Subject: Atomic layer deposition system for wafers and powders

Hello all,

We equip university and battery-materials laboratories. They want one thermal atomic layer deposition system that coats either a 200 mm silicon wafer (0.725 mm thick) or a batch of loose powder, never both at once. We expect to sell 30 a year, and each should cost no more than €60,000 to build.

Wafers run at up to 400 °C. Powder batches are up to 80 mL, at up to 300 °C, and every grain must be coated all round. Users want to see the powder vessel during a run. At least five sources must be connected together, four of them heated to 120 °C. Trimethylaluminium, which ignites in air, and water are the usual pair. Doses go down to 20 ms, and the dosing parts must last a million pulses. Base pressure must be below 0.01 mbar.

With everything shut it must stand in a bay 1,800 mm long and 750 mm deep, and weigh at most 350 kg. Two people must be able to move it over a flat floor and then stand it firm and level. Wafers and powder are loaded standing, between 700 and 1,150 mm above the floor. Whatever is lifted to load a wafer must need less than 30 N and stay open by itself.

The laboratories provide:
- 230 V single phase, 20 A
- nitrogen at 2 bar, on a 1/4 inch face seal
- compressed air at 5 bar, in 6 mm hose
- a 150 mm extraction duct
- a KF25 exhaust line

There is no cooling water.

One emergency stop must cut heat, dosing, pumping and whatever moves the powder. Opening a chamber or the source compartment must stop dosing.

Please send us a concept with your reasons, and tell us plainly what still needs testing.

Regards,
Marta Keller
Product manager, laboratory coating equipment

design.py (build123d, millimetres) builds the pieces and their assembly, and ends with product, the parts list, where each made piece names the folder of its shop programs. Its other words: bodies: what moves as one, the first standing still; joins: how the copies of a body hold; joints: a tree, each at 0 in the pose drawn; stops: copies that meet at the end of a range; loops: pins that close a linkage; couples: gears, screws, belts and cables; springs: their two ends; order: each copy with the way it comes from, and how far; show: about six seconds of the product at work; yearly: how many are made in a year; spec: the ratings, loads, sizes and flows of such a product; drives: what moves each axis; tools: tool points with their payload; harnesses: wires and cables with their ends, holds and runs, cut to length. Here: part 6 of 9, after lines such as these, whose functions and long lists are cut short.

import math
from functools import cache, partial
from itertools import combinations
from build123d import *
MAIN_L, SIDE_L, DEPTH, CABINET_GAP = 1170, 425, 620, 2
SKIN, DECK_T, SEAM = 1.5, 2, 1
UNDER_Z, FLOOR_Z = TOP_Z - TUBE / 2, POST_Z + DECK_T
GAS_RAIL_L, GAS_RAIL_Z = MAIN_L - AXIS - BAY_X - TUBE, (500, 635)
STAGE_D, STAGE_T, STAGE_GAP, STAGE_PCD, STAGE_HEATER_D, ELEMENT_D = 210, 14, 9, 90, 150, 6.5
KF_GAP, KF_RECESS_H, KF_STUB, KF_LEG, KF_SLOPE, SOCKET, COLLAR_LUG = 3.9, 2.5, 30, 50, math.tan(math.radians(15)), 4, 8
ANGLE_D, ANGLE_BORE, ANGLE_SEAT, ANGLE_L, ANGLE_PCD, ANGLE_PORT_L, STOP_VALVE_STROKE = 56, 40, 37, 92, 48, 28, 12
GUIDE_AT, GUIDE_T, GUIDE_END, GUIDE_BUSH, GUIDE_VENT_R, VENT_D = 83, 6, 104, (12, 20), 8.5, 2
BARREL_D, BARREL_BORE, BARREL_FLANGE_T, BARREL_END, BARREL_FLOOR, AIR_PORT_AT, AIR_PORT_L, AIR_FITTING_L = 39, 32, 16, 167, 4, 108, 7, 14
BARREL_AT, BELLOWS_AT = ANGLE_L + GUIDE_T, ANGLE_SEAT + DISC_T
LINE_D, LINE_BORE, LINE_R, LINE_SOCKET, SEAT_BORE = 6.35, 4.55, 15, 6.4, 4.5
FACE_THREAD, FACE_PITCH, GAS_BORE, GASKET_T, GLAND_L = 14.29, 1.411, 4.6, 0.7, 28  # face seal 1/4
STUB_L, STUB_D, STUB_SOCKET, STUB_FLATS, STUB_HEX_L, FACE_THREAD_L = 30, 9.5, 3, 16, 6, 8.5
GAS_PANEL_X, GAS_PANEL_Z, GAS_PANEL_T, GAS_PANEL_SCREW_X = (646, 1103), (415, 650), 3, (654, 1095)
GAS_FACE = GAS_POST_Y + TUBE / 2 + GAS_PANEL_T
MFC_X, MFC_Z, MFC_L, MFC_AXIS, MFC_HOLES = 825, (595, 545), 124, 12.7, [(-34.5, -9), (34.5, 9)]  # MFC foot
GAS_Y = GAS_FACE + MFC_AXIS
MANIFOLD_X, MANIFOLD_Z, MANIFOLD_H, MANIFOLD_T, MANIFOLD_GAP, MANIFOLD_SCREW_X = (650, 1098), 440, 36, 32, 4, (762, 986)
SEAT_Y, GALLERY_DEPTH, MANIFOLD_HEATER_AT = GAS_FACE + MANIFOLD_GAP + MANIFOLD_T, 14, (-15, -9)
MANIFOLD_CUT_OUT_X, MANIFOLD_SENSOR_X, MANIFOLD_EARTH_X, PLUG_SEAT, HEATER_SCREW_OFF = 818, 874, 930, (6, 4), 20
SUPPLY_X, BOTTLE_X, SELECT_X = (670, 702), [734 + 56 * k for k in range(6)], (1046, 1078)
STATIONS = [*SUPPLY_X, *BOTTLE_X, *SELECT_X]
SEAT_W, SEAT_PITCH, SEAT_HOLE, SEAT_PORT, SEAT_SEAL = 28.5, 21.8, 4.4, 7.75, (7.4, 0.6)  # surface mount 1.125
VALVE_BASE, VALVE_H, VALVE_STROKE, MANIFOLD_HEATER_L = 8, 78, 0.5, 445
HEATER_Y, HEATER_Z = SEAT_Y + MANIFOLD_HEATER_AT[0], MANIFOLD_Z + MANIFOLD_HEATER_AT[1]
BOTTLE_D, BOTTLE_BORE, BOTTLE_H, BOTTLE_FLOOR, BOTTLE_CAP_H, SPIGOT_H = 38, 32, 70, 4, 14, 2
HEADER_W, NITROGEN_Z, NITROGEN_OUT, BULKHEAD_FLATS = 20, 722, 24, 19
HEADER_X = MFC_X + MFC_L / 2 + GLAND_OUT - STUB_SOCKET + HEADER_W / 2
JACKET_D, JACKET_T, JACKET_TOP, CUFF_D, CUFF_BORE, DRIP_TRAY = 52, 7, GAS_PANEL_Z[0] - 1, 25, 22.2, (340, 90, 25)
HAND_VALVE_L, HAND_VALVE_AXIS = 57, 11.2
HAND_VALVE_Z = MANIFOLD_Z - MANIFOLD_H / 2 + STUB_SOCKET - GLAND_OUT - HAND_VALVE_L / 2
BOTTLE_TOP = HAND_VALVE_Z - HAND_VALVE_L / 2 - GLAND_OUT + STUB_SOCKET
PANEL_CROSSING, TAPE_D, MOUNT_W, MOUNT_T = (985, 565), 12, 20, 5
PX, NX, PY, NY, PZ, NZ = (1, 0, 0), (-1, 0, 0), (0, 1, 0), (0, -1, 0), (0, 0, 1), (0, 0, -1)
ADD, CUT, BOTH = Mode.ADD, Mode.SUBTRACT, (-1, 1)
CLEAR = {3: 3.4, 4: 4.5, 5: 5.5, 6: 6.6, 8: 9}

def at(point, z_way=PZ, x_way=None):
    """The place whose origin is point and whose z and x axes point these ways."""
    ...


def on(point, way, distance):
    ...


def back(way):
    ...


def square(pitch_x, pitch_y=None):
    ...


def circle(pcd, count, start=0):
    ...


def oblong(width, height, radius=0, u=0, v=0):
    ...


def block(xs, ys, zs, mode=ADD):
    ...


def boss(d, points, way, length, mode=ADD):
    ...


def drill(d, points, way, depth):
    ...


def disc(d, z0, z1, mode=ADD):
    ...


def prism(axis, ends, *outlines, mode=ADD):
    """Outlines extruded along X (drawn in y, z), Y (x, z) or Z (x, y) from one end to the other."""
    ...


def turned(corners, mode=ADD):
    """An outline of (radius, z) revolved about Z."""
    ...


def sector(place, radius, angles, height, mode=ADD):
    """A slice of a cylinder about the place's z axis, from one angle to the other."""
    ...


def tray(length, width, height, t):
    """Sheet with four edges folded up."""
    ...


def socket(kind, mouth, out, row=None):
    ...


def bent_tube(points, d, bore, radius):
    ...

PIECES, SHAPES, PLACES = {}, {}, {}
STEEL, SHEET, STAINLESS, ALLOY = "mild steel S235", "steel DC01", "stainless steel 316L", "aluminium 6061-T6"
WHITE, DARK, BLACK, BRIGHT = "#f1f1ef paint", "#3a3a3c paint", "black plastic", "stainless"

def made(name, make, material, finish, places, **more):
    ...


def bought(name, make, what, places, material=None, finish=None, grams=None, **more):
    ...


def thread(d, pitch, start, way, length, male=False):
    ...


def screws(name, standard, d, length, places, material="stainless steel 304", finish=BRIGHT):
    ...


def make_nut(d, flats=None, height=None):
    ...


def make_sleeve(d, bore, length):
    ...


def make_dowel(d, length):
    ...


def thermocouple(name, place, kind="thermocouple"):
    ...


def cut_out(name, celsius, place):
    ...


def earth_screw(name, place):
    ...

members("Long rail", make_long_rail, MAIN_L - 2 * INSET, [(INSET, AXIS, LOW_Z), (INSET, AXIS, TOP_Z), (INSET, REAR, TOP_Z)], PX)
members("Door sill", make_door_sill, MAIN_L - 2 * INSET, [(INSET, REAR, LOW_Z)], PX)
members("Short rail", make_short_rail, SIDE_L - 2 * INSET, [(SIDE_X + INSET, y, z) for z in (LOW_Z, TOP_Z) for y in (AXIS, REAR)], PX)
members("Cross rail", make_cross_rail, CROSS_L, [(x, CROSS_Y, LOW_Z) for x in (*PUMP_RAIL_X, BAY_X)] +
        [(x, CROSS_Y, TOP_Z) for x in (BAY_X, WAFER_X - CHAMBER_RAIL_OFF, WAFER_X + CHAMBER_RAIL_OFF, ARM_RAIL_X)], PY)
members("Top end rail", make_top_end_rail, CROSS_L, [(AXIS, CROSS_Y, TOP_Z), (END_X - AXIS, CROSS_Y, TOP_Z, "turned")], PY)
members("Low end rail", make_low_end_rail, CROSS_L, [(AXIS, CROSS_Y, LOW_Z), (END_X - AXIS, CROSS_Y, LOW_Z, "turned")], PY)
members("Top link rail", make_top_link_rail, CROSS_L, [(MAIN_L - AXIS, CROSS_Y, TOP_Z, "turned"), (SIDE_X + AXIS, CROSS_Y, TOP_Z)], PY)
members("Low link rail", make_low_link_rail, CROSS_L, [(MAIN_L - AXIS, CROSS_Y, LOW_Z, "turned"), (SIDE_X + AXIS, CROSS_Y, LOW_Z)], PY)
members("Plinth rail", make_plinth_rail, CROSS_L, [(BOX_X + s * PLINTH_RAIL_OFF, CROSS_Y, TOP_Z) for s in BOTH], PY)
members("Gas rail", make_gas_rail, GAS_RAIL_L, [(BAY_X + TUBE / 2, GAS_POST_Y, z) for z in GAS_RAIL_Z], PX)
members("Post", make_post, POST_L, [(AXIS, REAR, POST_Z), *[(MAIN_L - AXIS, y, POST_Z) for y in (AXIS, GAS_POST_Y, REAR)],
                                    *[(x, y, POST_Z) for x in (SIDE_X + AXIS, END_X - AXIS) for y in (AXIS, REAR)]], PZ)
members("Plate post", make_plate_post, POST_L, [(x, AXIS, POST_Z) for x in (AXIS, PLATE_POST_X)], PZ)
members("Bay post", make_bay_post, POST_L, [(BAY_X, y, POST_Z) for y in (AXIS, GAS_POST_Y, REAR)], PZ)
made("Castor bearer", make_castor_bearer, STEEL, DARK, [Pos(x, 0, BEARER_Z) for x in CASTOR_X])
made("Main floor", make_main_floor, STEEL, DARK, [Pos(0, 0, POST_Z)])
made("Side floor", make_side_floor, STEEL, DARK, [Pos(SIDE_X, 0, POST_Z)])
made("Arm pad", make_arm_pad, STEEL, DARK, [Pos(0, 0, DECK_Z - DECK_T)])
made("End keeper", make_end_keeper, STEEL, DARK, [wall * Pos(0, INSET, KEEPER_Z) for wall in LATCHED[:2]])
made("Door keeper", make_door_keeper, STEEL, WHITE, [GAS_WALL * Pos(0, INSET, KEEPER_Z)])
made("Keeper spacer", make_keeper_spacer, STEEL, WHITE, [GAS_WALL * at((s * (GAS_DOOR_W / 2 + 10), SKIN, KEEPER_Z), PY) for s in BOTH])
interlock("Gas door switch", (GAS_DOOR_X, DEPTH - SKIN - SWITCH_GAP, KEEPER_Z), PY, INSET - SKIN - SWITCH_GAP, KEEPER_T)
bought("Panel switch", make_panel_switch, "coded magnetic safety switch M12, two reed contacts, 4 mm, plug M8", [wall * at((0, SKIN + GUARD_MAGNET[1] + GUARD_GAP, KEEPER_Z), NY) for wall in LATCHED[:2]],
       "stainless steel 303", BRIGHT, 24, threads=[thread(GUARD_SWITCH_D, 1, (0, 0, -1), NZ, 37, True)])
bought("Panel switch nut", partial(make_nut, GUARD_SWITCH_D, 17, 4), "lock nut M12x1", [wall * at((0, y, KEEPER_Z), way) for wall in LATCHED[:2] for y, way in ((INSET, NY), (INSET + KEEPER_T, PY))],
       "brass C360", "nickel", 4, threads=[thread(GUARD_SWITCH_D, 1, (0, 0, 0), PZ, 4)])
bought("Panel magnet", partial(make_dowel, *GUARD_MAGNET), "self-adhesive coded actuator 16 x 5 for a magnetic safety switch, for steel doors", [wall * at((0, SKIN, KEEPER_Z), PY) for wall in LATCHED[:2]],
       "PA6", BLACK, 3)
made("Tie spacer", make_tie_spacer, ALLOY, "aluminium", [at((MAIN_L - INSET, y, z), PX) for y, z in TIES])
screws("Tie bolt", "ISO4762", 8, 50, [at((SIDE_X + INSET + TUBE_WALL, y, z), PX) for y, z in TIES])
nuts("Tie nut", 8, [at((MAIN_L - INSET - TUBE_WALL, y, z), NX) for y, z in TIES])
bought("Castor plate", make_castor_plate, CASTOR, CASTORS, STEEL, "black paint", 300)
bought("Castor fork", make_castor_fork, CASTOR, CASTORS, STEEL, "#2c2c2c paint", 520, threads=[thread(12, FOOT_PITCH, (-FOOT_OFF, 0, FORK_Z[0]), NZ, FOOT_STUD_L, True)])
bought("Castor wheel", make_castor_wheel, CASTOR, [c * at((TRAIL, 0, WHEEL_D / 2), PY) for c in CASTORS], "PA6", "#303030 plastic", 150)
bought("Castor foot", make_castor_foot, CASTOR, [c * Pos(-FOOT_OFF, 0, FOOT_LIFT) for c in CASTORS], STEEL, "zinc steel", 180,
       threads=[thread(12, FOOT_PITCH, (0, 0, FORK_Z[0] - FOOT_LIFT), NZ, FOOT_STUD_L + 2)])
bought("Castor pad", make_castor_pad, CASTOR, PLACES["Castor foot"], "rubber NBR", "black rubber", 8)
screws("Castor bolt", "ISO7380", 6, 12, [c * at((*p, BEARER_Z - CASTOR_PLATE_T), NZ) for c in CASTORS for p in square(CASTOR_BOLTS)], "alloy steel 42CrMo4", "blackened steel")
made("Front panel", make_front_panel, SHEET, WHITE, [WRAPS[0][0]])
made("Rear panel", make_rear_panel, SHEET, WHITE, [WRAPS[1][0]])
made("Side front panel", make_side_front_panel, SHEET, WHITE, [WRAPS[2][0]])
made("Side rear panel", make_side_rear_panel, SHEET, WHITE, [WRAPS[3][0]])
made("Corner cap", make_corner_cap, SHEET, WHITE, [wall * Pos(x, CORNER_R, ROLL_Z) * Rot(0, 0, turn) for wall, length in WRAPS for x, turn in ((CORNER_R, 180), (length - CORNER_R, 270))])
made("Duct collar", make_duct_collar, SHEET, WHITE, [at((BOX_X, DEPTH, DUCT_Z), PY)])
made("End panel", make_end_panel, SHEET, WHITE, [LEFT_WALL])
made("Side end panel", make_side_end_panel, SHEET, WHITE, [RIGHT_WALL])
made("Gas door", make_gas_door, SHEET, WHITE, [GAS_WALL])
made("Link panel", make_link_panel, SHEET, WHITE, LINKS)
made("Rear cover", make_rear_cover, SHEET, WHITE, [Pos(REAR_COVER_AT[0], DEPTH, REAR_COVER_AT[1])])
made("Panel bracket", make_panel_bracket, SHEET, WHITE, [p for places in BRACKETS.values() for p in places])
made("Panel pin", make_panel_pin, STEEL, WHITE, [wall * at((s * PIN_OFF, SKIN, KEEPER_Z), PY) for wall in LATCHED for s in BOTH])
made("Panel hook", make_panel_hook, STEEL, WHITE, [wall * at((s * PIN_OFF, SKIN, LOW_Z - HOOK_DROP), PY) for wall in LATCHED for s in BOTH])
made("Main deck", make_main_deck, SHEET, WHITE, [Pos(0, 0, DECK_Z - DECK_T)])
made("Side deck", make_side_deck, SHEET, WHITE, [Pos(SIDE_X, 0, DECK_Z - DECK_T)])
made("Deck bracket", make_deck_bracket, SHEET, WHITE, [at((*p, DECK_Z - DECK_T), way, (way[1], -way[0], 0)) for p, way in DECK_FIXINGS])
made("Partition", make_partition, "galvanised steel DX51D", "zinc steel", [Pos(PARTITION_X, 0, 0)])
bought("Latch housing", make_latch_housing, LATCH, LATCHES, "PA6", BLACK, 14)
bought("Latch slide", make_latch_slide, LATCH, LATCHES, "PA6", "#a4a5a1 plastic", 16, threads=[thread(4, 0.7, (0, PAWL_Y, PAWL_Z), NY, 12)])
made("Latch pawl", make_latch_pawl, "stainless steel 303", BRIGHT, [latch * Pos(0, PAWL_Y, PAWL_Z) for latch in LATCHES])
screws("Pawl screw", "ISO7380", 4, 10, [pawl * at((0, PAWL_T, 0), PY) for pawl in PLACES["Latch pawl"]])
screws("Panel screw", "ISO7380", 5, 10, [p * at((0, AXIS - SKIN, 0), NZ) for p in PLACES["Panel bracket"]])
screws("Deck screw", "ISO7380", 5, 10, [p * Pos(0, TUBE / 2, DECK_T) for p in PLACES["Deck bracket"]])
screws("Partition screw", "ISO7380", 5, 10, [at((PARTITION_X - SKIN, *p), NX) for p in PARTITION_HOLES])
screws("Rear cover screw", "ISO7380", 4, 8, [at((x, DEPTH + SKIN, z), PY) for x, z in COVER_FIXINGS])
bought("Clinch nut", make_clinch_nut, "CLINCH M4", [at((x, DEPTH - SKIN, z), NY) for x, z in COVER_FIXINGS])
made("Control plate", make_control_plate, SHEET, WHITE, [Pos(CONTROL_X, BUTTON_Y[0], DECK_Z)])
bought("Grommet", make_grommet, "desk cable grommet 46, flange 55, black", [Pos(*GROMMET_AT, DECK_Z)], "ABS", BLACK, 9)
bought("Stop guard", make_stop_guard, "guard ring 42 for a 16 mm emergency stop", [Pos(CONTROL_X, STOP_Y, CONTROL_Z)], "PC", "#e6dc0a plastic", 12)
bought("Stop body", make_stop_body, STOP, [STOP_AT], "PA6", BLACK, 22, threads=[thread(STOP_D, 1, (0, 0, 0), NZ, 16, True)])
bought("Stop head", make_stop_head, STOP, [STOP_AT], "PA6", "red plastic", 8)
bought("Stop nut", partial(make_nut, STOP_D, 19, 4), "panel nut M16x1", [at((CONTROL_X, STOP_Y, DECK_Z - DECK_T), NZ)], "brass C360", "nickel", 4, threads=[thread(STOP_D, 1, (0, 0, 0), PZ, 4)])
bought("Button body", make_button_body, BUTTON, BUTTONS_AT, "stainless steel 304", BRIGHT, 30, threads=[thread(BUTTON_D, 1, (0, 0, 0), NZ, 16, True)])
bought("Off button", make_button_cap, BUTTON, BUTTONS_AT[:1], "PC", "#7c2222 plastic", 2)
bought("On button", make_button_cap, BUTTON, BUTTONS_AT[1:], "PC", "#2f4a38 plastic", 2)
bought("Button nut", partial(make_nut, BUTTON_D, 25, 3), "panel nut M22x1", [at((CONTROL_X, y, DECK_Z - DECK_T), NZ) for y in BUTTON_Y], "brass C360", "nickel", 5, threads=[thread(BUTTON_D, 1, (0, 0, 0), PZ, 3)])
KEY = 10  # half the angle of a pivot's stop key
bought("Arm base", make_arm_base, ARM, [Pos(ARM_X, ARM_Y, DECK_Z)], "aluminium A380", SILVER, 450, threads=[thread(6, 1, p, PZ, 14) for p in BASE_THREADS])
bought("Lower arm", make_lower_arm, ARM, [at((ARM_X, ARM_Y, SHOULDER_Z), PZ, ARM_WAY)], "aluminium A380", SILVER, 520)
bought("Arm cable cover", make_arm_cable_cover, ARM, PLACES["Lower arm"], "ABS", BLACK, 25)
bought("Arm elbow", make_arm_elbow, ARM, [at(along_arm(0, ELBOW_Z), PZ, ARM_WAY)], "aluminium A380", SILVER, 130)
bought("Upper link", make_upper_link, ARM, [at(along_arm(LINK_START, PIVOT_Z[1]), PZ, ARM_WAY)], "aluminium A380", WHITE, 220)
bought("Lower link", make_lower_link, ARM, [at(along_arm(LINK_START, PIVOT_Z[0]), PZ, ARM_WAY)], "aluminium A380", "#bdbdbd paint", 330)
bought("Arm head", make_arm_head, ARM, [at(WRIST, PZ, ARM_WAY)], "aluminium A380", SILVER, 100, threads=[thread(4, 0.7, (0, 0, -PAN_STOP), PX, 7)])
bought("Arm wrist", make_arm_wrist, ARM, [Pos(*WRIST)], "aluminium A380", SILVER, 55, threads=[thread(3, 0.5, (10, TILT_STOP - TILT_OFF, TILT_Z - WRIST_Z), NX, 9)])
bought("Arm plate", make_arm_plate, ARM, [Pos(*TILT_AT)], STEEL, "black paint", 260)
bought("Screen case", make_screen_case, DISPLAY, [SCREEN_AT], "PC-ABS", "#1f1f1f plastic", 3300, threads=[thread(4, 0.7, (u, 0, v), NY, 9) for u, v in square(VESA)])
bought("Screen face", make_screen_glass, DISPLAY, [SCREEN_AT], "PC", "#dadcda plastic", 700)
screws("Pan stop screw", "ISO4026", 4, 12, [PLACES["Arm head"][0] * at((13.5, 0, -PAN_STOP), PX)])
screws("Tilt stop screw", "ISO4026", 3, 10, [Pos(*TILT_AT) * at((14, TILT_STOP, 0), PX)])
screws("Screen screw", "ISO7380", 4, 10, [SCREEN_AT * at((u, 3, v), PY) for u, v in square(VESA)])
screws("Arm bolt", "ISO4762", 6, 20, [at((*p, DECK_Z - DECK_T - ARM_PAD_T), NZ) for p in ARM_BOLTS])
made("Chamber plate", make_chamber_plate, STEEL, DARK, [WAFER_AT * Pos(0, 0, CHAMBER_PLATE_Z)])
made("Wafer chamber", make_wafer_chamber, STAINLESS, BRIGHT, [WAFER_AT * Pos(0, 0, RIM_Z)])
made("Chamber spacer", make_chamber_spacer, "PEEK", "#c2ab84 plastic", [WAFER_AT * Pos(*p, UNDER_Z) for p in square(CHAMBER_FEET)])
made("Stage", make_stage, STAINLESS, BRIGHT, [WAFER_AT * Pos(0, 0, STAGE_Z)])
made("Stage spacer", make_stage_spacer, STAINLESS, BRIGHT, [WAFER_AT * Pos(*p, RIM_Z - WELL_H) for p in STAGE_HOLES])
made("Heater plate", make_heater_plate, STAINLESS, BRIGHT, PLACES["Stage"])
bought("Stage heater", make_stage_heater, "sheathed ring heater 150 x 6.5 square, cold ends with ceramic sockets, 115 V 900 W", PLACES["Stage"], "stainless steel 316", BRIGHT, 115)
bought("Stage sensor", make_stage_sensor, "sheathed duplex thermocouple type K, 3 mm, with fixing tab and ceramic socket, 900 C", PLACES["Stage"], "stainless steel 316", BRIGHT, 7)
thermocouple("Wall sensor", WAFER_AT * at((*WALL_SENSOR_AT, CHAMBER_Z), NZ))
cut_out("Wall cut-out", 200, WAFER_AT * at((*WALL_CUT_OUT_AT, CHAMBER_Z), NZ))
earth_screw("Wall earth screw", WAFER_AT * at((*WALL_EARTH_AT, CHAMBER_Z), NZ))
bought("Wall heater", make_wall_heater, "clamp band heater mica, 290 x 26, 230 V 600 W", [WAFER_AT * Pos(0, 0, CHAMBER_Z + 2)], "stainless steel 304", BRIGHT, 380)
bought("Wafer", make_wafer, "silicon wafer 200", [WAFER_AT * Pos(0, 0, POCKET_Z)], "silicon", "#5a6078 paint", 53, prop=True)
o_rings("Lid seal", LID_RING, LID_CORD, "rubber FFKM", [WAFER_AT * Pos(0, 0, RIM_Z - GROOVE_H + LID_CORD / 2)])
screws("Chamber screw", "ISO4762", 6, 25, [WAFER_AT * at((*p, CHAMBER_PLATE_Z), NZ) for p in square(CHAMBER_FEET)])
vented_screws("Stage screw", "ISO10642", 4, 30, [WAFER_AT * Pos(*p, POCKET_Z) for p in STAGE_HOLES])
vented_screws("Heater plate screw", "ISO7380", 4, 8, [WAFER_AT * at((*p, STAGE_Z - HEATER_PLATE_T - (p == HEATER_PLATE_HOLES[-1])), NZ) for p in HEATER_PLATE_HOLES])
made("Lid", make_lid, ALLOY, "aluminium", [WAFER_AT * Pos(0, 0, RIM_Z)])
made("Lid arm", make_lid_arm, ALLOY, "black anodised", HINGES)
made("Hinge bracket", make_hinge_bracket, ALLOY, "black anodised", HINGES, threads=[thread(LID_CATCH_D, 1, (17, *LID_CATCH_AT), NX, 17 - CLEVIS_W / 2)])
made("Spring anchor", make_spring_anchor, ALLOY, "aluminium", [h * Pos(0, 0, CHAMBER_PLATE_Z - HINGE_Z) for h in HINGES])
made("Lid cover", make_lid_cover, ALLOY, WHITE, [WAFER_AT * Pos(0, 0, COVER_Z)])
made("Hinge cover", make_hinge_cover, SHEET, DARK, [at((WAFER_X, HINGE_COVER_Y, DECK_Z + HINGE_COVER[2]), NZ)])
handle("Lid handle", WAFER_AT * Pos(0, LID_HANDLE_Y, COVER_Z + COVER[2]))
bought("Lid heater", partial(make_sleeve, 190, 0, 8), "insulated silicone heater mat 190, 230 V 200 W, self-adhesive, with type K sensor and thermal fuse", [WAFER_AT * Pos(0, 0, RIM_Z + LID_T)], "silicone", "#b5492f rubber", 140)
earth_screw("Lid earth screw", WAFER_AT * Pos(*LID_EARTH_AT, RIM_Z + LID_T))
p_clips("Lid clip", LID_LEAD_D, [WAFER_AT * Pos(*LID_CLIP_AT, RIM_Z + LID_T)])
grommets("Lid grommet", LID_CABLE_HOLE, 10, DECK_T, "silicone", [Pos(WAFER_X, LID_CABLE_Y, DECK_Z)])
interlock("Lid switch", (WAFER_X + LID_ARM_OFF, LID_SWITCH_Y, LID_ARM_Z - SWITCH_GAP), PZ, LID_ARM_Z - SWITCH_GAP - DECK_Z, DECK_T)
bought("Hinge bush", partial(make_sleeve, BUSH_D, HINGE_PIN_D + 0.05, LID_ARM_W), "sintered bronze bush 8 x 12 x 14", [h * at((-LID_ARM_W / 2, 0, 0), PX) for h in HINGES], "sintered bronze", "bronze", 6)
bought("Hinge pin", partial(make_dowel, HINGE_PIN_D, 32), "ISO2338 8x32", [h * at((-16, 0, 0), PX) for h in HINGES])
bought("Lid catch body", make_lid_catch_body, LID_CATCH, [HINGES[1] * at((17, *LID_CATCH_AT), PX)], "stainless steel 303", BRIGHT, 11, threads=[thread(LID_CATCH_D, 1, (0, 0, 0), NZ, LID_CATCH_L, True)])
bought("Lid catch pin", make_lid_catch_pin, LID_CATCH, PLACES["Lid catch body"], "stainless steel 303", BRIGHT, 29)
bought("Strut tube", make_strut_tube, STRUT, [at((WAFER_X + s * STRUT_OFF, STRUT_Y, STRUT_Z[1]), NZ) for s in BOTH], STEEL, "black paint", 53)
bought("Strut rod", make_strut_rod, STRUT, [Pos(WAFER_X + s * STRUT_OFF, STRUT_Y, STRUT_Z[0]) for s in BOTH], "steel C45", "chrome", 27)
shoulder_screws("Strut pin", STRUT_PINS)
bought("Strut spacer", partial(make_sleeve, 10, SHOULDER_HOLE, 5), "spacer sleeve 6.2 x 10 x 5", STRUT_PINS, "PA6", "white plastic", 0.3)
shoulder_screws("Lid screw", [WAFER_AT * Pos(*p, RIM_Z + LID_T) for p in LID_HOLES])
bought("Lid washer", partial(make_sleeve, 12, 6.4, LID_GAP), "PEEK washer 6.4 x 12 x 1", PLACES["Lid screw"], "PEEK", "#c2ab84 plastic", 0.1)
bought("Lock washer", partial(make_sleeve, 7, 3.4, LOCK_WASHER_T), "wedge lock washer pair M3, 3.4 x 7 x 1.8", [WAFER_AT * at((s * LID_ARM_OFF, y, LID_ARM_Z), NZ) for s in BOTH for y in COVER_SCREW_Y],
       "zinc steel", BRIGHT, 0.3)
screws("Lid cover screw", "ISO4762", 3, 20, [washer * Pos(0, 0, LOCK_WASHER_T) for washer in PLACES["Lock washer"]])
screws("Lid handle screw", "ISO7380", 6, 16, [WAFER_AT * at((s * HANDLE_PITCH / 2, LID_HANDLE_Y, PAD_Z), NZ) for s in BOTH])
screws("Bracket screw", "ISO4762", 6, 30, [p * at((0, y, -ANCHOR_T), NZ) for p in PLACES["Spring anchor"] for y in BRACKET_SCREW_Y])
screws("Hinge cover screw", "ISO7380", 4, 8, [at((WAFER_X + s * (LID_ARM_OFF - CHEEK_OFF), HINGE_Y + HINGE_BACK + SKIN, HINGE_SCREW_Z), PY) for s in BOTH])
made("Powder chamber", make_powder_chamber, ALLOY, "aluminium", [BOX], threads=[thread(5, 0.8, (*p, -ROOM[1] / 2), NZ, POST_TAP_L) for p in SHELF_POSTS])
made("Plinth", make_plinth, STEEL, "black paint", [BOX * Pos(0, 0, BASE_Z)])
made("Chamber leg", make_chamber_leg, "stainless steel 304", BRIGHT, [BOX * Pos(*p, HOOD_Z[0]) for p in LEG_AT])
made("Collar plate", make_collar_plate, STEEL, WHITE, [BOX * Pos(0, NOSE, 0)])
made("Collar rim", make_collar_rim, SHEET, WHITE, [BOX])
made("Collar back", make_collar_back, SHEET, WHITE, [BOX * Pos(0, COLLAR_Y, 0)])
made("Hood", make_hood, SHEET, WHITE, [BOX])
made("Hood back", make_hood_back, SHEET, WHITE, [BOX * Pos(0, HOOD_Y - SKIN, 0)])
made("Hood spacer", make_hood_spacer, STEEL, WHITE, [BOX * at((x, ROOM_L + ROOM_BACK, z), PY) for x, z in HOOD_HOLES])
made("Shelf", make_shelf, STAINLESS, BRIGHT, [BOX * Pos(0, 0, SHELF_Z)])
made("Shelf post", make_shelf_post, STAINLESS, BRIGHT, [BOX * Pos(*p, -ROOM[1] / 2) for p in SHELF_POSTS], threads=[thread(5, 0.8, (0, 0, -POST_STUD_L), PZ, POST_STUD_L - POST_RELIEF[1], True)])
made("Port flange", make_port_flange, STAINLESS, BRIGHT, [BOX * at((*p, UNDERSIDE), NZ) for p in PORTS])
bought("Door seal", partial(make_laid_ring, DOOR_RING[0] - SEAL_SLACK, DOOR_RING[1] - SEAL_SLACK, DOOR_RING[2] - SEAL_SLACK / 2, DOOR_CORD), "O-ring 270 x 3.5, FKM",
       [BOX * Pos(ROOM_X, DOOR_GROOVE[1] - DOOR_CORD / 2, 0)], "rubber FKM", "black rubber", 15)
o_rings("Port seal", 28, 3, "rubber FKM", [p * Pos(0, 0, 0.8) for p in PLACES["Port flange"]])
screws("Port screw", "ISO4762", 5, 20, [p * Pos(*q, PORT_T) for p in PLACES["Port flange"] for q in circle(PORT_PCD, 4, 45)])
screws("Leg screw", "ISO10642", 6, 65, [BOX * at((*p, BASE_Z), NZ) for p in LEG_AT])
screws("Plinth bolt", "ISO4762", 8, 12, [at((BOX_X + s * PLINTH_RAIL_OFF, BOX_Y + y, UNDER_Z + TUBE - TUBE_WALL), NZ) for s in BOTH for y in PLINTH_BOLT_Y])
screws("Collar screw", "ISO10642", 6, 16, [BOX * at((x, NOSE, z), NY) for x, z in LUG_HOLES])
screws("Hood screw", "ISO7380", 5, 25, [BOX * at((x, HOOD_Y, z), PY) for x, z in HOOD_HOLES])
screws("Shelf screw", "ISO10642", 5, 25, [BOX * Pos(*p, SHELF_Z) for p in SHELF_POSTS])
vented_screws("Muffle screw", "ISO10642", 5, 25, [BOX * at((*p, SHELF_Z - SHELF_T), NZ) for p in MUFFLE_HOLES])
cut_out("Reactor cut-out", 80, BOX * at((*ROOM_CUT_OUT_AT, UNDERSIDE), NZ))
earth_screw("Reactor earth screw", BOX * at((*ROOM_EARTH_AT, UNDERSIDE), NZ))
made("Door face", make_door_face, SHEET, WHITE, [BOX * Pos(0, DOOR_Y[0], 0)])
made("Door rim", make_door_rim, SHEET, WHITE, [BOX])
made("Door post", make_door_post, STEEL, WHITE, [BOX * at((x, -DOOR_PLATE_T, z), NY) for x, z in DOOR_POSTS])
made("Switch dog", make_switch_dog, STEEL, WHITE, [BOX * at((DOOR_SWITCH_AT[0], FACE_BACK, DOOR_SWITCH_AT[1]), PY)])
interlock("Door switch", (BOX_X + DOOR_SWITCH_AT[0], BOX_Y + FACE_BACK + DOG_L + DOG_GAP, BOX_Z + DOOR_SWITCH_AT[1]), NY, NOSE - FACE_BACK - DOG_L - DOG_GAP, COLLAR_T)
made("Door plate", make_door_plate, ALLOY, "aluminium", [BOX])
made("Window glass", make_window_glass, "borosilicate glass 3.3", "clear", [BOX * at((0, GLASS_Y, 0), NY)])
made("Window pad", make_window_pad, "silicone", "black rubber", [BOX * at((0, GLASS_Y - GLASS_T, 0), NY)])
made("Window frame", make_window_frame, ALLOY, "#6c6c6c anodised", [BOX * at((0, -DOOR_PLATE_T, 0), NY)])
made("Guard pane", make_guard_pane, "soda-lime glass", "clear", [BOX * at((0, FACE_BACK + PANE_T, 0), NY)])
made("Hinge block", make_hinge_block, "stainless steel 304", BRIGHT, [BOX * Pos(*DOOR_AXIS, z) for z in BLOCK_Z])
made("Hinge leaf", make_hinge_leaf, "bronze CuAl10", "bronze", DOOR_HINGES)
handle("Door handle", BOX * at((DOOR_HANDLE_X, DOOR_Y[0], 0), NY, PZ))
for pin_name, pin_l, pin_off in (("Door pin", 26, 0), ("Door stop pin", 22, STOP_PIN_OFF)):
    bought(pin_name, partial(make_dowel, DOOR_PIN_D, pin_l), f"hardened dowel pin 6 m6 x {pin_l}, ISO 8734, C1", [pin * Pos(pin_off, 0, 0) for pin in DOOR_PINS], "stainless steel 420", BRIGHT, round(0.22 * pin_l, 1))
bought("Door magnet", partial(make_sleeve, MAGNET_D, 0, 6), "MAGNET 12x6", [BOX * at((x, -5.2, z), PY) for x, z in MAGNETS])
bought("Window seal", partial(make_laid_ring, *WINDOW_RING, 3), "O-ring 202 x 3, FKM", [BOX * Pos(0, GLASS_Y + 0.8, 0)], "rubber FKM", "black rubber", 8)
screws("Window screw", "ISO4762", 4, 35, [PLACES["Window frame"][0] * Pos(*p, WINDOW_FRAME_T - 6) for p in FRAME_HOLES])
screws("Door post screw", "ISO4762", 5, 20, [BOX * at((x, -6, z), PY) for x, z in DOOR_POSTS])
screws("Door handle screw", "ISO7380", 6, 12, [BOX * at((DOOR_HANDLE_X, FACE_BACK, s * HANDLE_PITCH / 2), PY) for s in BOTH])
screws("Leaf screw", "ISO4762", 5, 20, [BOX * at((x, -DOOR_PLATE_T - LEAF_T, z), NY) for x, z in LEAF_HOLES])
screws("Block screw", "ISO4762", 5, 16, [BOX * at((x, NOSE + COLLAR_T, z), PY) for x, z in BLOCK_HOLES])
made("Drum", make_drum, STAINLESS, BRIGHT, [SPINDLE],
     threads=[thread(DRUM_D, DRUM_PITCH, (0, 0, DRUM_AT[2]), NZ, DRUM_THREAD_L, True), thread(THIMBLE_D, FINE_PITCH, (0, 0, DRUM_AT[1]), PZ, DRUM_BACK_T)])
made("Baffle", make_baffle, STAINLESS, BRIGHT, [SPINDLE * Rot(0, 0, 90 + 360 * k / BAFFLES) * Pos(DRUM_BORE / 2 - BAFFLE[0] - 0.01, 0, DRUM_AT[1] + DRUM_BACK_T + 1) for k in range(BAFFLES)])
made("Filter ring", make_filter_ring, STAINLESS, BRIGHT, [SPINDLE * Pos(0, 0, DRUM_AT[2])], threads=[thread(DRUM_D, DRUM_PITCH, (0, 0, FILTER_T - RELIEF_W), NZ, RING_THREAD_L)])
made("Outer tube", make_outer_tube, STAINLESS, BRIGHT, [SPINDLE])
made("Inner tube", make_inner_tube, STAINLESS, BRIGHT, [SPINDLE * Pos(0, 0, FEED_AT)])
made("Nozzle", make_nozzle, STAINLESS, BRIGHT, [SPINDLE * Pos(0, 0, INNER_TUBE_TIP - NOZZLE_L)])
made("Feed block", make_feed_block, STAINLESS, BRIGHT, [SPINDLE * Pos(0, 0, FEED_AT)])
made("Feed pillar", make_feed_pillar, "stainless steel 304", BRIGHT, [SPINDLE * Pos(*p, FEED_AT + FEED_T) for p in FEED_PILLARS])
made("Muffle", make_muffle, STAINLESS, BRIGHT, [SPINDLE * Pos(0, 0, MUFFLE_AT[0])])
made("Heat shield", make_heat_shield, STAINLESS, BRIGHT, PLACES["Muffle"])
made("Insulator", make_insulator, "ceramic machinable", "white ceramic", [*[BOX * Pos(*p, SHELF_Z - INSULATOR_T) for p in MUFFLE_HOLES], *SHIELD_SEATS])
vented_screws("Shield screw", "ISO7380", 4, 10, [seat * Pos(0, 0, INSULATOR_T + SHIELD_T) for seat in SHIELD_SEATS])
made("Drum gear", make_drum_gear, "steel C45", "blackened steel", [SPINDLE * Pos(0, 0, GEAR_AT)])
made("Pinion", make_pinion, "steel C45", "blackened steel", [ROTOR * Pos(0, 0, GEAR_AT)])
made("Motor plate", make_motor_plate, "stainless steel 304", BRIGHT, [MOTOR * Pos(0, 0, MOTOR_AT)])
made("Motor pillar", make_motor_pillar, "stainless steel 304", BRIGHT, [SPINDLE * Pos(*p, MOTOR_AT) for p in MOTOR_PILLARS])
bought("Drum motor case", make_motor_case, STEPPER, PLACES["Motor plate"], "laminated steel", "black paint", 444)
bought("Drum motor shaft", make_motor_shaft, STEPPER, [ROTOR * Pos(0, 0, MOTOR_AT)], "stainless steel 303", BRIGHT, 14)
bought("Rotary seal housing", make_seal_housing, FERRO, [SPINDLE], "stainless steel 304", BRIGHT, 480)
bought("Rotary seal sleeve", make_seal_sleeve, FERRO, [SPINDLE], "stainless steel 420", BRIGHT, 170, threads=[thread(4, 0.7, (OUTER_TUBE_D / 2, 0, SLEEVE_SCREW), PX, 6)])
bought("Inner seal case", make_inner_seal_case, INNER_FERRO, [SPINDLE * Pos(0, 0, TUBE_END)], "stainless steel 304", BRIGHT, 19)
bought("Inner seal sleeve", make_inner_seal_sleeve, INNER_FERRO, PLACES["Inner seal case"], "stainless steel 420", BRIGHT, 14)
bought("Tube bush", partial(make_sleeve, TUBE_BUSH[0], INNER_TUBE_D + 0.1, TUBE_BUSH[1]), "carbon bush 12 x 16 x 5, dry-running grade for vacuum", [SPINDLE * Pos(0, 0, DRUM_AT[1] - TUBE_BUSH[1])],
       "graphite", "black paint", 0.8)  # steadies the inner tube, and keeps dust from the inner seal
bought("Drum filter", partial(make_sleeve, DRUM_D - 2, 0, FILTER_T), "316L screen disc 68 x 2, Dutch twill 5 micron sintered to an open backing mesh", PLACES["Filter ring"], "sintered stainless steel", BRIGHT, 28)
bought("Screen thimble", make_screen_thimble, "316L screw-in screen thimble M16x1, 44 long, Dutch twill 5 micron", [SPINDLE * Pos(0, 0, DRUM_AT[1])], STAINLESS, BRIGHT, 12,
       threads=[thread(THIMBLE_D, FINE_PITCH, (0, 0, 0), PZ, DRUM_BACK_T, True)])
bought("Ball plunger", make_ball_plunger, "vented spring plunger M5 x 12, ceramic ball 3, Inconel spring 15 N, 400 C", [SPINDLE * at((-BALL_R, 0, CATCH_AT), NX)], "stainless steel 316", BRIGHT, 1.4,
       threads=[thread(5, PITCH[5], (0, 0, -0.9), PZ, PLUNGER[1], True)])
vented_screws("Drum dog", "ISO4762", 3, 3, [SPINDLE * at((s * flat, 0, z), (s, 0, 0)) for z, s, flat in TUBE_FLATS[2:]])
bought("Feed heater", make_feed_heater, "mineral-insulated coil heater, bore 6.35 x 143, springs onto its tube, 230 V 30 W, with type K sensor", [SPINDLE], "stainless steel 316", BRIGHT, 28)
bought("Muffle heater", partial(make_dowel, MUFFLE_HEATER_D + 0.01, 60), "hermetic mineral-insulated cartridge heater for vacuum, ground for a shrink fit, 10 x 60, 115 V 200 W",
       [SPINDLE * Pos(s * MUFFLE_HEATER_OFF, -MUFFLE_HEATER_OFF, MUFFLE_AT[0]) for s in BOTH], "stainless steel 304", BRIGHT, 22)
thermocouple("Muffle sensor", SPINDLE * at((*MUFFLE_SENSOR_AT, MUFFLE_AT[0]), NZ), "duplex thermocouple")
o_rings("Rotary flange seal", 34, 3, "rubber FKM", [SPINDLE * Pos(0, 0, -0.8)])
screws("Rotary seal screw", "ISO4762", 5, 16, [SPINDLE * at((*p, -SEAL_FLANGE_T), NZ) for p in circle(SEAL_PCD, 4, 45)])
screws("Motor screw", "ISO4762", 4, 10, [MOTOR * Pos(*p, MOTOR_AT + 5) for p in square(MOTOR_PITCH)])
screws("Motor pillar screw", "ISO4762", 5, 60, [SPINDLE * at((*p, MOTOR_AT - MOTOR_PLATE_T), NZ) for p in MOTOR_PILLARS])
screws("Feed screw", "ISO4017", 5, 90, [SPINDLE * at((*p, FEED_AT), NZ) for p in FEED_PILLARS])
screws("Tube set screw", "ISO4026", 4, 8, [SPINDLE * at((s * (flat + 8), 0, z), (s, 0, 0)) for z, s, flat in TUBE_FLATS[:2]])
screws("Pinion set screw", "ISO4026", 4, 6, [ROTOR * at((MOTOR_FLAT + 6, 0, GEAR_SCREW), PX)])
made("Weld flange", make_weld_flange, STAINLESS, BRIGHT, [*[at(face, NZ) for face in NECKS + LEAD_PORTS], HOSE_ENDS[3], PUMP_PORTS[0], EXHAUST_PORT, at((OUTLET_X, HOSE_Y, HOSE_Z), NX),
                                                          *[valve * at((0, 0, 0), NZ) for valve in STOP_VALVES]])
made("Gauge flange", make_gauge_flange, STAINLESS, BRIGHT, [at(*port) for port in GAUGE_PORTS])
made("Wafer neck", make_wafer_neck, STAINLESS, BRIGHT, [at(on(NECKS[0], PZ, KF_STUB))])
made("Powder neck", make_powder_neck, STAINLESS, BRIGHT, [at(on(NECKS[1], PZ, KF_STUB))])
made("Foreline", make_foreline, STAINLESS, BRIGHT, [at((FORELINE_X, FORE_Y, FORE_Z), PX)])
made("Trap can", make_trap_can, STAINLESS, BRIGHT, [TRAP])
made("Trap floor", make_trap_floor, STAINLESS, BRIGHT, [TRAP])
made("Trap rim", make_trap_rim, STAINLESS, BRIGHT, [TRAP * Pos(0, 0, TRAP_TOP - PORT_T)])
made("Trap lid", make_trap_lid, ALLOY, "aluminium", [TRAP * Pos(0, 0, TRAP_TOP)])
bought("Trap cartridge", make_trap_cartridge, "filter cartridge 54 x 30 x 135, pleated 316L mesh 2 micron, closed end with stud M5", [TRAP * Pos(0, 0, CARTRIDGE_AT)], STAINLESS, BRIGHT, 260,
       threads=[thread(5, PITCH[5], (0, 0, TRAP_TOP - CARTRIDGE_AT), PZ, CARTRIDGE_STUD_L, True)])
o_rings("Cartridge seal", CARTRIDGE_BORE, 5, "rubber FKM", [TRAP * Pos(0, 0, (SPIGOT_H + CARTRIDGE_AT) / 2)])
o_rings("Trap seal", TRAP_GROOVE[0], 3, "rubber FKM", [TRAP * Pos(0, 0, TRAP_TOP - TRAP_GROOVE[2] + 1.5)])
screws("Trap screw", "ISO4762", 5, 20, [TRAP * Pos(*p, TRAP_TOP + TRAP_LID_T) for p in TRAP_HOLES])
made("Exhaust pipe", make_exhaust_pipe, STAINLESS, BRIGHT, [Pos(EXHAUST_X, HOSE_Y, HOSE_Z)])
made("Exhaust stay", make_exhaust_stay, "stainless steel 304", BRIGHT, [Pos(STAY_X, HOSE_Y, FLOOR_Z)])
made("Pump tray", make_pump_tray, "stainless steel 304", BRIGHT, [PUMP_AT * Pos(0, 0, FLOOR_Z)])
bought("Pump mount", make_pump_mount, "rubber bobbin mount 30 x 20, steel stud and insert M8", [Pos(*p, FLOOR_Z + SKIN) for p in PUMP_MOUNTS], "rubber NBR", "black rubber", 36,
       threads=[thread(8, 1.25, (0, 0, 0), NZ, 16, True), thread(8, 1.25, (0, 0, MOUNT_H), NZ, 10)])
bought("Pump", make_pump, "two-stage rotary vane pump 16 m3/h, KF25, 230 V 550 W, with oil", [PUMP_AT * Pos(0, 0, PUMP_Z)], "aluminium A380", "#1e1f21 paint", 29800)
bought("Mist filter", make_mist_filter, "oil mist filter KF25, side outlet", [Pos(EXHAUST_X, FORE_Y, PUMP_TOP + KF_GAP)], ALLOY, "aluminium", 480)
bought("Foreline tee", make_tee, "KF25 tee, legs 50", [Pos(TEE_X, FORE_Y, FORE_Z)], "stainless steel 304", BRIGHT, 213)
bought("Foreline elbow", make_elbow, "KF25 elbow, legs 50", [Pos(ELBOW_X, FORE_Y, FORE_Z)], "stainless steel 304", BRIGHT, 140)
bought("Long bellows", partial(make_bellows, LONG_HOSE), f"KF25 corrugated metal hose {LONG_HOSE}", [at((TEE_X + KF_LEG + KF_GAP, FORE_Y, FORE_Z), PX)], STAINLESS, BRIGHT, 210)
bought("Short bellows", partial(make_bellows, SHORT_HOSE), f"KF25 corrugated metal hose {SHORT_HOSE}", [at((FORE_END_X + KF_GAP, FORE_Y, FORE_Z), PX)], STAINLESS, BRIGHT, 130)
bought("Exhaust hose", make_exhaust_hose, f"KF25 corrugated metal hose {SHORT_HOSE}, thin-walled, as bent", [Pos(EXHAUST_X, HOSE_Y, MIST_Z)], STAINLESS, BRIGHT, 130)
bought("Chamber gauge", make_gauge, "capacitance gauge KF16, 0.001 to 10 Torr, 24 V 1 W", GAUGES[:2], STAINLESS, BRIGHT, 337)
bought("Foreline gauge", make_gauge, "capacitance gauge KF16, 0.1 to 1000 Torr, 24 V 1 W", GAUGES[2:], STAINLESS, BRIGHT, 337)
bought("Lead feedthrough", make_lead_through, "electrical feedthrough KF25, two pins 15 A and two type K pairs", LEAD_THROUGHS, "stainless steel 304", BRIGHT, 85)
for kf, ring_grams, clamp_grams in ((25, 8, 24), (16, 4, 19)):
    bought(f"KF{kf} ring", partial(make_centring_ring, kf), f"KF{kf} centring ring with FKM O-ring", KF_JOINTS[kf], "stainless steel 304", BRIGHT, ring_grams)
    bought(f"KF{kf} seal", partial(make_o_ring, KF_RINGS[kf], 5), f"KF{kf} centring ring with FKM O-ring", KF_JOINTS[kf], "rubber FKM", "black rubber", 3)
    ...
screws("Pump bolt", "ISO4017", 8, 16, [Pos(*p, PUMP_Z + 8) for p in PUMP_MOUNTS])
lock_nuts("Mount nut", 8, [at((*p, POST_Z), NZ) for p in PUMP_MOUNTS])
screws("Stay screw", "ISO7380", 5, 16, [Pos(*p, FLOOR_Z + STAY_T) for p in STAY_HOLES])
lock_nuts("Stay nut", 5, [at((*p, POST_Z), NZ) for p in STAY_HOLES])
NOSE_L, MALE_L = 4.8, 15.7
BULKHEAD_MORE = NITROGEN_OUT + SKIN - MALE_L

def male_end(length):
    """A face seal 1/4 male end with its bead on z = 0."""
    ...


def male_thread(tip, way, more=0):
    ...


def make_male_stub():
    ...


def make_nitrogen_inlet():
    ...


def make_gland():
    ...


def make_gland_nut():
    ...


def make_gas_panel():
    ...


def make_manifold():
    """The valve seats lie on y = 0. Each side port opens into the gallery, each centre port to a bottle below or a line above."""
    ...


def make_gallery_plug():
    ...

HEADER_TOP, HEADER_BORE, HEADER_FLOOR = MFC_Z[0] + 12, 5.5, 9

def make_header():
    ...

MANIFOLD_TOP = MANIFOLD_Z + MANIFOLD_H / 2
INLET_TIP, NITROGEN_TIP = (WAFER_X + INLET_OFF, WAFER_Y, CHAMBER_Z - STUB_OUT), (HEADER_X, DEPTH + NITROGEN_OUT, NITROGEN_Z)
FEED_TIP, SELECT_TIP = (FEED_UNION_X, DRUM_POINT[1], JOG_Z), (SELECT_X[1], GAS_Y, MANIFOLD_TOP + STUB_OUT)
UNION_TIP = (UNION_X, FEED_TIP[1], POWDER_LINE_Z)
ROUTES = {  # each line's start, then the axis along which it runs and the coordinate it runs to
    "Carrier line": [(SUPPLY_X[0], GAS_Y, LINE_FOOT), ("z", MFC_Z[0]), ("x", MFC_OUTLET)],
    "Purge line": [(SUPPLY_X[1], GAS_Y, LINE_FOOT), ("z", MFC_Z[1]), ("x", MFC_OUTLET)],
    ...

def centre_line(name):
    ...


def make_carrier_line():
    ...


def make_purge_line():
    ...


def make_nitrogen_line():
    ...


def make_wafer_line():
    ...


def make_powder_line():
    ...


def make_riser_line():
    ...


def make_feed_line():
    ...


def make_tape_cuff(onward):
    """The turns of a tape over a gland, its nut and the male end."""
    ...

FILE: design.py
def make_heating_tape(line):
    """It covers the line's face seals. The riser's runs on up the feed line to its last bend, where the feed heater takes over."""
    stretches, onward = [[Vector(point) for point in centre_line(line)]], line == "Riser line"
    if onward:
        *feed, bend, _ = [Vector(point) + Vector(ROUTES["Feed line"][0]) - Vector(ROUTES[line][0]) for point in centre_line("Feed line")]
        stretches.append([*feed, bend - Vector(0, 0, LINE_R - 6)])
    with BuildPart() as tape:
        for points in stretches:
            for end, inner in ((0, 1), (-1, -2)):
                points[end] += (points[inner] - points[end]).normalized() * 6
            bent_tube(points, TAPE_D, LINE_D + 0.1, LINE_R)
        for seal in TAPED[line][1]:
            add(PLACES[line][0].inverse() * GLANDS[seal - 1] * make_tape_cuff(onward))
    return tape.part


def make_bottle():
    with BuildPart() as bottle:
        turned([(0, -BOTTLE_H), (BOTTLE_D / 2, -BOTTLE_H, 3), (BOTTLE_D / 2, 0), (BOTTLE_BORE / 2, 0), (BOTTLE_BORE / 2, BOTTLE_FLOOR - BOTTLE_H, 2), (0, BOTTLE_FLOOR - BOTTLE_H)])
    return bottle.part


def make_bottle_cap():
    socket, spigot = LINE_SOCKET / 2, BOTTLE_BORE / 2 - 0.05
    with BuildPart() as cap:
        turned([(socket, 0), (8, 0), (BOTTLE_D / 2, -6), (BOTTLE_D / 2, -BOTTLE_CAP_H), (spigot, -BOTTLE_CAP_H), (spigot, -BOTTLE_CAP_H - SPIGOT_H),
                (GAS_BORE / 2, -BOTTLE_CAP_H - SPIGOT_H), (GAS_BORE / 2, -STUB_SOCKET), (socket, -STUB_SOCKET)])
    return cap.part


def make_bottle_jacket():
    """It is wrapped round bottle, hand valve and both face seals, up to the manifold; only the valve's knob stands out."""
    r, inside, top = JACKET_D / 2, BOTTLE_D / 2 - 0.2, JACKET_TOP - BOTTLE_TOP + BOTTLE_CAP_H
    with BuildPart() as jacket:
        turned([(0, -BOTTLE_H - JACKET_T), (r, -BOTTLE_H - JACKET_T, 4), (r, top, 4), (4.5, top), (4.5, top - JACKET_T), (inside, top - JACKET_T), (inside, -BOTTLE_H), (0, -BOTTLE_H)])
        drill(24.4, [(0, 0, HAND_VALVE_Z - BOTTLE_TOP + BOTTLE_CAP_H)], PY, r)
    return jacket.part


def make_drip_tray():
    with BuildPart() as pan:
        tray(*DRIP_TRAY, SKIN)
    return pan.part


def make_hand_valve_body():
    with BuildPart() as body:
        prism("Z", (-HAND_VALVE_AXIS, HAND_VALVE_AXIS), oblong(HAND_VALVE_L - 2 * MALE_L, SEAT_W, 2))
        disc(24, HAND_VALVE_AXIS, 36)
        for way in (PX, NX):
            add(at(on((0, 0, 0), way, HAND_VALVE_L / 2), way) * male_end(MALE_L))
        drill(GAS_BORE, [(-HAND_VALVE_L / 2, 0, 0)], PX, HAND_VALVE_L)
        turned([(0, -6), (5.03, -6), (5.03, 19.9), (7.1, 19.9), (7.1, 24.1), (5.03, 24.1), (5.03, 36), (0, 36)], CUT)
        sector(Pos(0, 0, 31.8), 9.2, (-90 - KEY, KEY), 4.2, CUT)
    return body.part


def make_hand_valve_knob():
    with BuildPart() as knob:
        turned([(0, -6), (5, -6), (5, 20), (7, 20), (7, 24), (5, 24), (5, 36.2), (14, 36.2), (14, 46, 2), (0, 46)])
        prism("Z", (38, 57), oblong(38, 11, 5))
        sector(Pos(0, 0, 32), 9, (-KEY, KEY), 4.2)
        drill(GAS_BORE, [(-6, 0, 0)], PX, 12)
    return knob.part


MFC_SOCKET = ((-38, 90, 0), NX)


def make_flow_controller():
    with BuildPart() as mfc:
        block((-40, 40), (0, 26), (-SEAT_W / 2, SEAT_W / 2))
        prism("Y", (26, 122), oblong(76, SEAT_W, 2))
        socket("D-sub 9", *MFC_SOCKET)
        for way in (PX, NX):
            boss(18, [(0, MFC_AXIS, 0)], way, MFC_L / 2 - MALE_L)
            add(at(on((0, MFC_AXIS, 0), way, MFC_L / 2), way) * male_end(MALE_L))
        drill(GAS_BORE, [(-MFC_L / 2, MFC_AXIS, 0)], PX, MFC_L)
        drill(4, [(u, 0, v) for u, v in MFC_HOLES], PY, 8)  # MFC foot
    return mfc.part


SEATS = [at((x, SEAT_Y, MANIFOLD_Z), PY, PZ) for x in STATIONS]
HAND_VALVES = [at((x, GAS_Y, HAND_VALVE_Z), PY, PZ) for x in BOTTLE_X]
# Each face seal: the male tip and the way it looks.
FACE_SEALS = [*[((x, GAS_Y, HAND_VALVE_Z + s * HAND_VALVE_L / 2), (0, 0, s)) for s in (1, -1) for x in BOTTLE_X],  # 1 to 6 above the hand valves, 7 to 12 below
              *[((MFC_X + s * MFC_L / 2, GAS_Y, z), (s, 0, 0)) for s in BOTH for z in MFC_Z],  # 13 and 14 behind the controllers, 15 and 16 before
              (INLET_TIP, NZ), (UNION_TIP, NX), (FEED_TIP, PX), (SELECT_TIP, PZ)]  # 17 to 20
GLANDS = [at(on(tip, way, GASKET_T), back(way)) for tip, way in FACE_SEALS]
MANIFOLD_ENDS = list(zip(MANIFOLD_X, (PX, NX)))
GLAND = "weld gland 6.35 x 28 with captive female nut, for face seal 1/4"
HAND_VALVE = "quarter-turn hand valve, face seal 1/4 male, 57 long, with detent"

made("Gas panel", make_gas_panel, "aluminium 5052-H32", "aluminium", [Pos(0, GAS_FACE, 0)])
made("Manifold", make_manifold, STAINLESS, BRIGHT, [Pos(0, SEAT_Y, MANIFOLD_Z)], threads=[thread(4, 0.7, (x + u, 0, v), NY, 7.5) for x in STATIONS for u, v in square(SEAT_PITCH)])
made("Gallery plug", make_gallery_plug, STAINLESS, BRIGHT, [at((x, SEAT_Y - GALLERY_DEPTH, MANIFOLD_Z + SEAT_PORT), way) for x, way in MANIFOLD_ENDS])
made("Header", make_header, STAINLESS, BRIGHT, [Pos(HEADER_X, GAS_Y, HEADER_TOP)])
made("Male stub", make_male_stub, STAINLESS, BRIGHT, [at(*seal) for seal in FACE_SEALS[-4:]], threads=[male_thread((0, 0, 0), PZ)])
made("Nitrogen inlet", make_nitrogen_inlet, STAINLESS, BRIGHT, [at(NITROGEN_TIP, PY)], threads=[male_thread((0, 0, 0), PZ, BULKHEAD_MORE)])
bought("Nitrogen inlet nut", partial(make_nut, FACE_THREAD, BULKHEAD_FLATS, 6), "bulkhead lock nut for face seal 1/4", [at((HEADER_X, DEPTH, NITROGEN_Z), PY)], "stainless steel 316", BRIGHT, 7,
       threads=[thread(FACE_THREAD, FACE_PITCH, (0, 0, 0), PZ, 6)])
for line_name, make_line in zip(ROUTES, (make_carrier_line, make_purge_line, make_nitrogen_line, make_wafer_line, make_powder_line, make_riser_line, make_feed_line)):
    made(line_name, make_line, STAINLESS, BRIGHT, [Pos(*ROUTES[line_name][0])])
TAPED = {"Wafer line": (55, [17]), "Powder line": (60, [18, 20]), "Riser line": (50, [19])}  # watts, by its length; the face seals that it covers
for line_name in TAPED:
    bought(f"{line_name} tape", partial(make_heating_tape, line_name), f"silicone heating tape 230 V {TAPED[line_name][0]} W with thermal fuse{' and type K sensor' * (line_name == 'Powder line')}, as wound on the {line_name.lower()}",
           PLACES[line_name], "silicone", "#b5492f rubber", round(1.1 * TAPED[line_name][0]))
made("Bottle cap", make_bottle_cap, STAINLESS, BRIGHT, [Pos(x, GAS_Y, BOTTLE_TOP) for x in BOTTLE_X])
made("Bottle", make_bottle, STAINLESS, BRIGHT, [Pos(x, GAS_Y, BOTTLE_TOP - BOTTLE_CAP_H) for x in BOTTLE_X])
bought("Bottle jacket", make_bottle_jacket, "wrap-round silicone foam heater jacket for a 38 bottle and its valve, hotter at the valve, 230 V 75 W, with type K sensor and thermal fuse",
       PLACES["Bottle"][1:], "silicone", "#b5492f rubber", 160)
made("Drip tray", make_drip_tray, "stainless steel 304", BRIGHT, [Pos(sum(BOTTLE_X) / len(BOTTLE_X), GAS_Y, FLOOR_Z)])
bought("Gland", make_gland, GLAND, GLANDS, STAINLESS, BRIGHT, 9)
bought("Gland nut", make_gland_nut, GLAND, GLANDS, "stainless steel 316", BRIGHT, 28, threads=[thread(FACE_THREAD, FACE_PITCH, (0, 0, 1), PZ, 11.4)])
bought("Face gasket", partial(make_sleeve, 11.9, 5.6, GASKET_T), "face seal gasket 1/4, 11.9 x 5.6 x 0.7", GLANDS, STAINLESS, BRIGHT, 0.5)
bought("Port gasket", partial(make_sleeve, 7.2, 4.7, 2 * SEAT_SEAL[1]), "metal seal gasket 1.125 surface mount port", [s * Pos(u, 0, -SEAT_SEAL[1]) for s in SEATS for u in (0, SEAT_PORT)], STAINLESS, BRIGHT, 0.2)
bought("Hand valve body", make_hand_valve_body, HAND_VALVE, HAND_VALVES, STAINLESS, BRIGHT, 200, threads=[male_thread(on((0, 0, 0), way, HAND_VALVE_L / 2), way) for way in (PX, NX)])
bought("Hand valve knob", make_hand_valve_knob, HAND_VALVE, HAND_VALVES, STAINLESS, BRIGHT, 38)
for mfc_name, flow, mfc_z in zip(("Carrier controller", "Purge controller"), (0.2, 10), MFC_Z):
    bought(mfc_name, make_flow_controller, f"mass flow controller {flow} slm nitrogen, face seal 1/4 male, 124 long, 24 V 5 W", [Pos(MFC_X, GAS_FACE, mfc_z)], STAINLESS, BRIGHT, 736,
           threads=[*[male_thread(on((0, MFC_AXIS, 0), way, MFC_L / 2), way) for way in (PX, NX)], *[thread(4, 0.7, (u, 0, v), PY, 8) for u, v in MFC_HOLES]])
bought("Manifold heater", partial(make_dowel, ELEMENT_D - 0.04, MANIFOLD_HEATER_L), f"cartridge heater 6.5 x {MANIFOLD_HEATER_L}, wound closer at its ends, 230 V 200 W",
       [at((MANIFOLD_X[1], HEATER_Y, HEATER_Z), NX)], "stainless steel 304", BRIGHT, 72)
thermocouple("Manifold sensor", Pos(MANIFOLD_SENSOR_X, GAS_Y, MANIFOLD_TOP))
cut_out("Manifold cut-out", 180, Pos(MANIFOLD_CUT_OUT_X, GAS_Y, MANIFOLD_TOP))
earth_screw("Manifold earth screw", Pos(MANIFOLD_EARTH_X, GAS_Y, MANIFOLD_TOP))
bought("Manifold spacer", partial(make_sleeve, 16, CLEAR[5], MANIFOLD_GAP), "PEEK spacer 5.5 x 16 x 4", [at((x, GAS_FACE, MANIFOLD_Z), PY) for x in MANIFOLD_SCREW_X], "PEEK", "#c2ab84 plastic", 1)
screws("Manifold screw", "ISO4762", 5, 16, [at((x, GAS_FACE - GAS_PANEL_T, MANIFOLD_Z), NY) for x in MANIFOLD_SCREW_X])
screws("Manifold set screw", "ISO4026", 4, 6, [at(on((x, HEATER_Y, HEATER_Z - ELEMENT_D / 2 - 6), way, HEATER_SCREW_OFF), NZ) for x, way in MANIFOLD_ENDS])
screws("Gas valve screw", "ISO4762", 4, 14, [s * Pos(*p, VALVE_BASE) for s in SEATS for p in square(SEAT_PITCH)])
screws("Controller screw", "ISO7380", 4, 8, [at((MFC_X + u, GAS_FACE - GAS_PANEL_T, z + v), NY) for z in MFC_Z for u, v in MFC_HOLES])
screws("Gas panel screw", "ISO7380", 5, 10, [at((x, GAS_FACE, z), PY) for x in GAS_PANEL_SCREW_X for z in GAS_RAIL_Z])


# ================================================================ stop valves
# The spring shuts the disc with 128 N against 62 N of a vented chamber. Air at 5 bar pulls with 360 N against 300 N at full stroke:
# spring 189, bellows 50, the air inside the bellows 53, and the rings, which run in PFPE grease.
ANGLE_HOLES, ANGLE_SHOULDER = circle(ANGLE_PCD, 4, 45), KF_STUB - 2
GUIDE_RINGS = [(ANGLE_BORE, (GUIDE_AT + ANGLE_L) / 2), (BARREL_BORE, BARREL_AT + 2.5)]  # bore, place
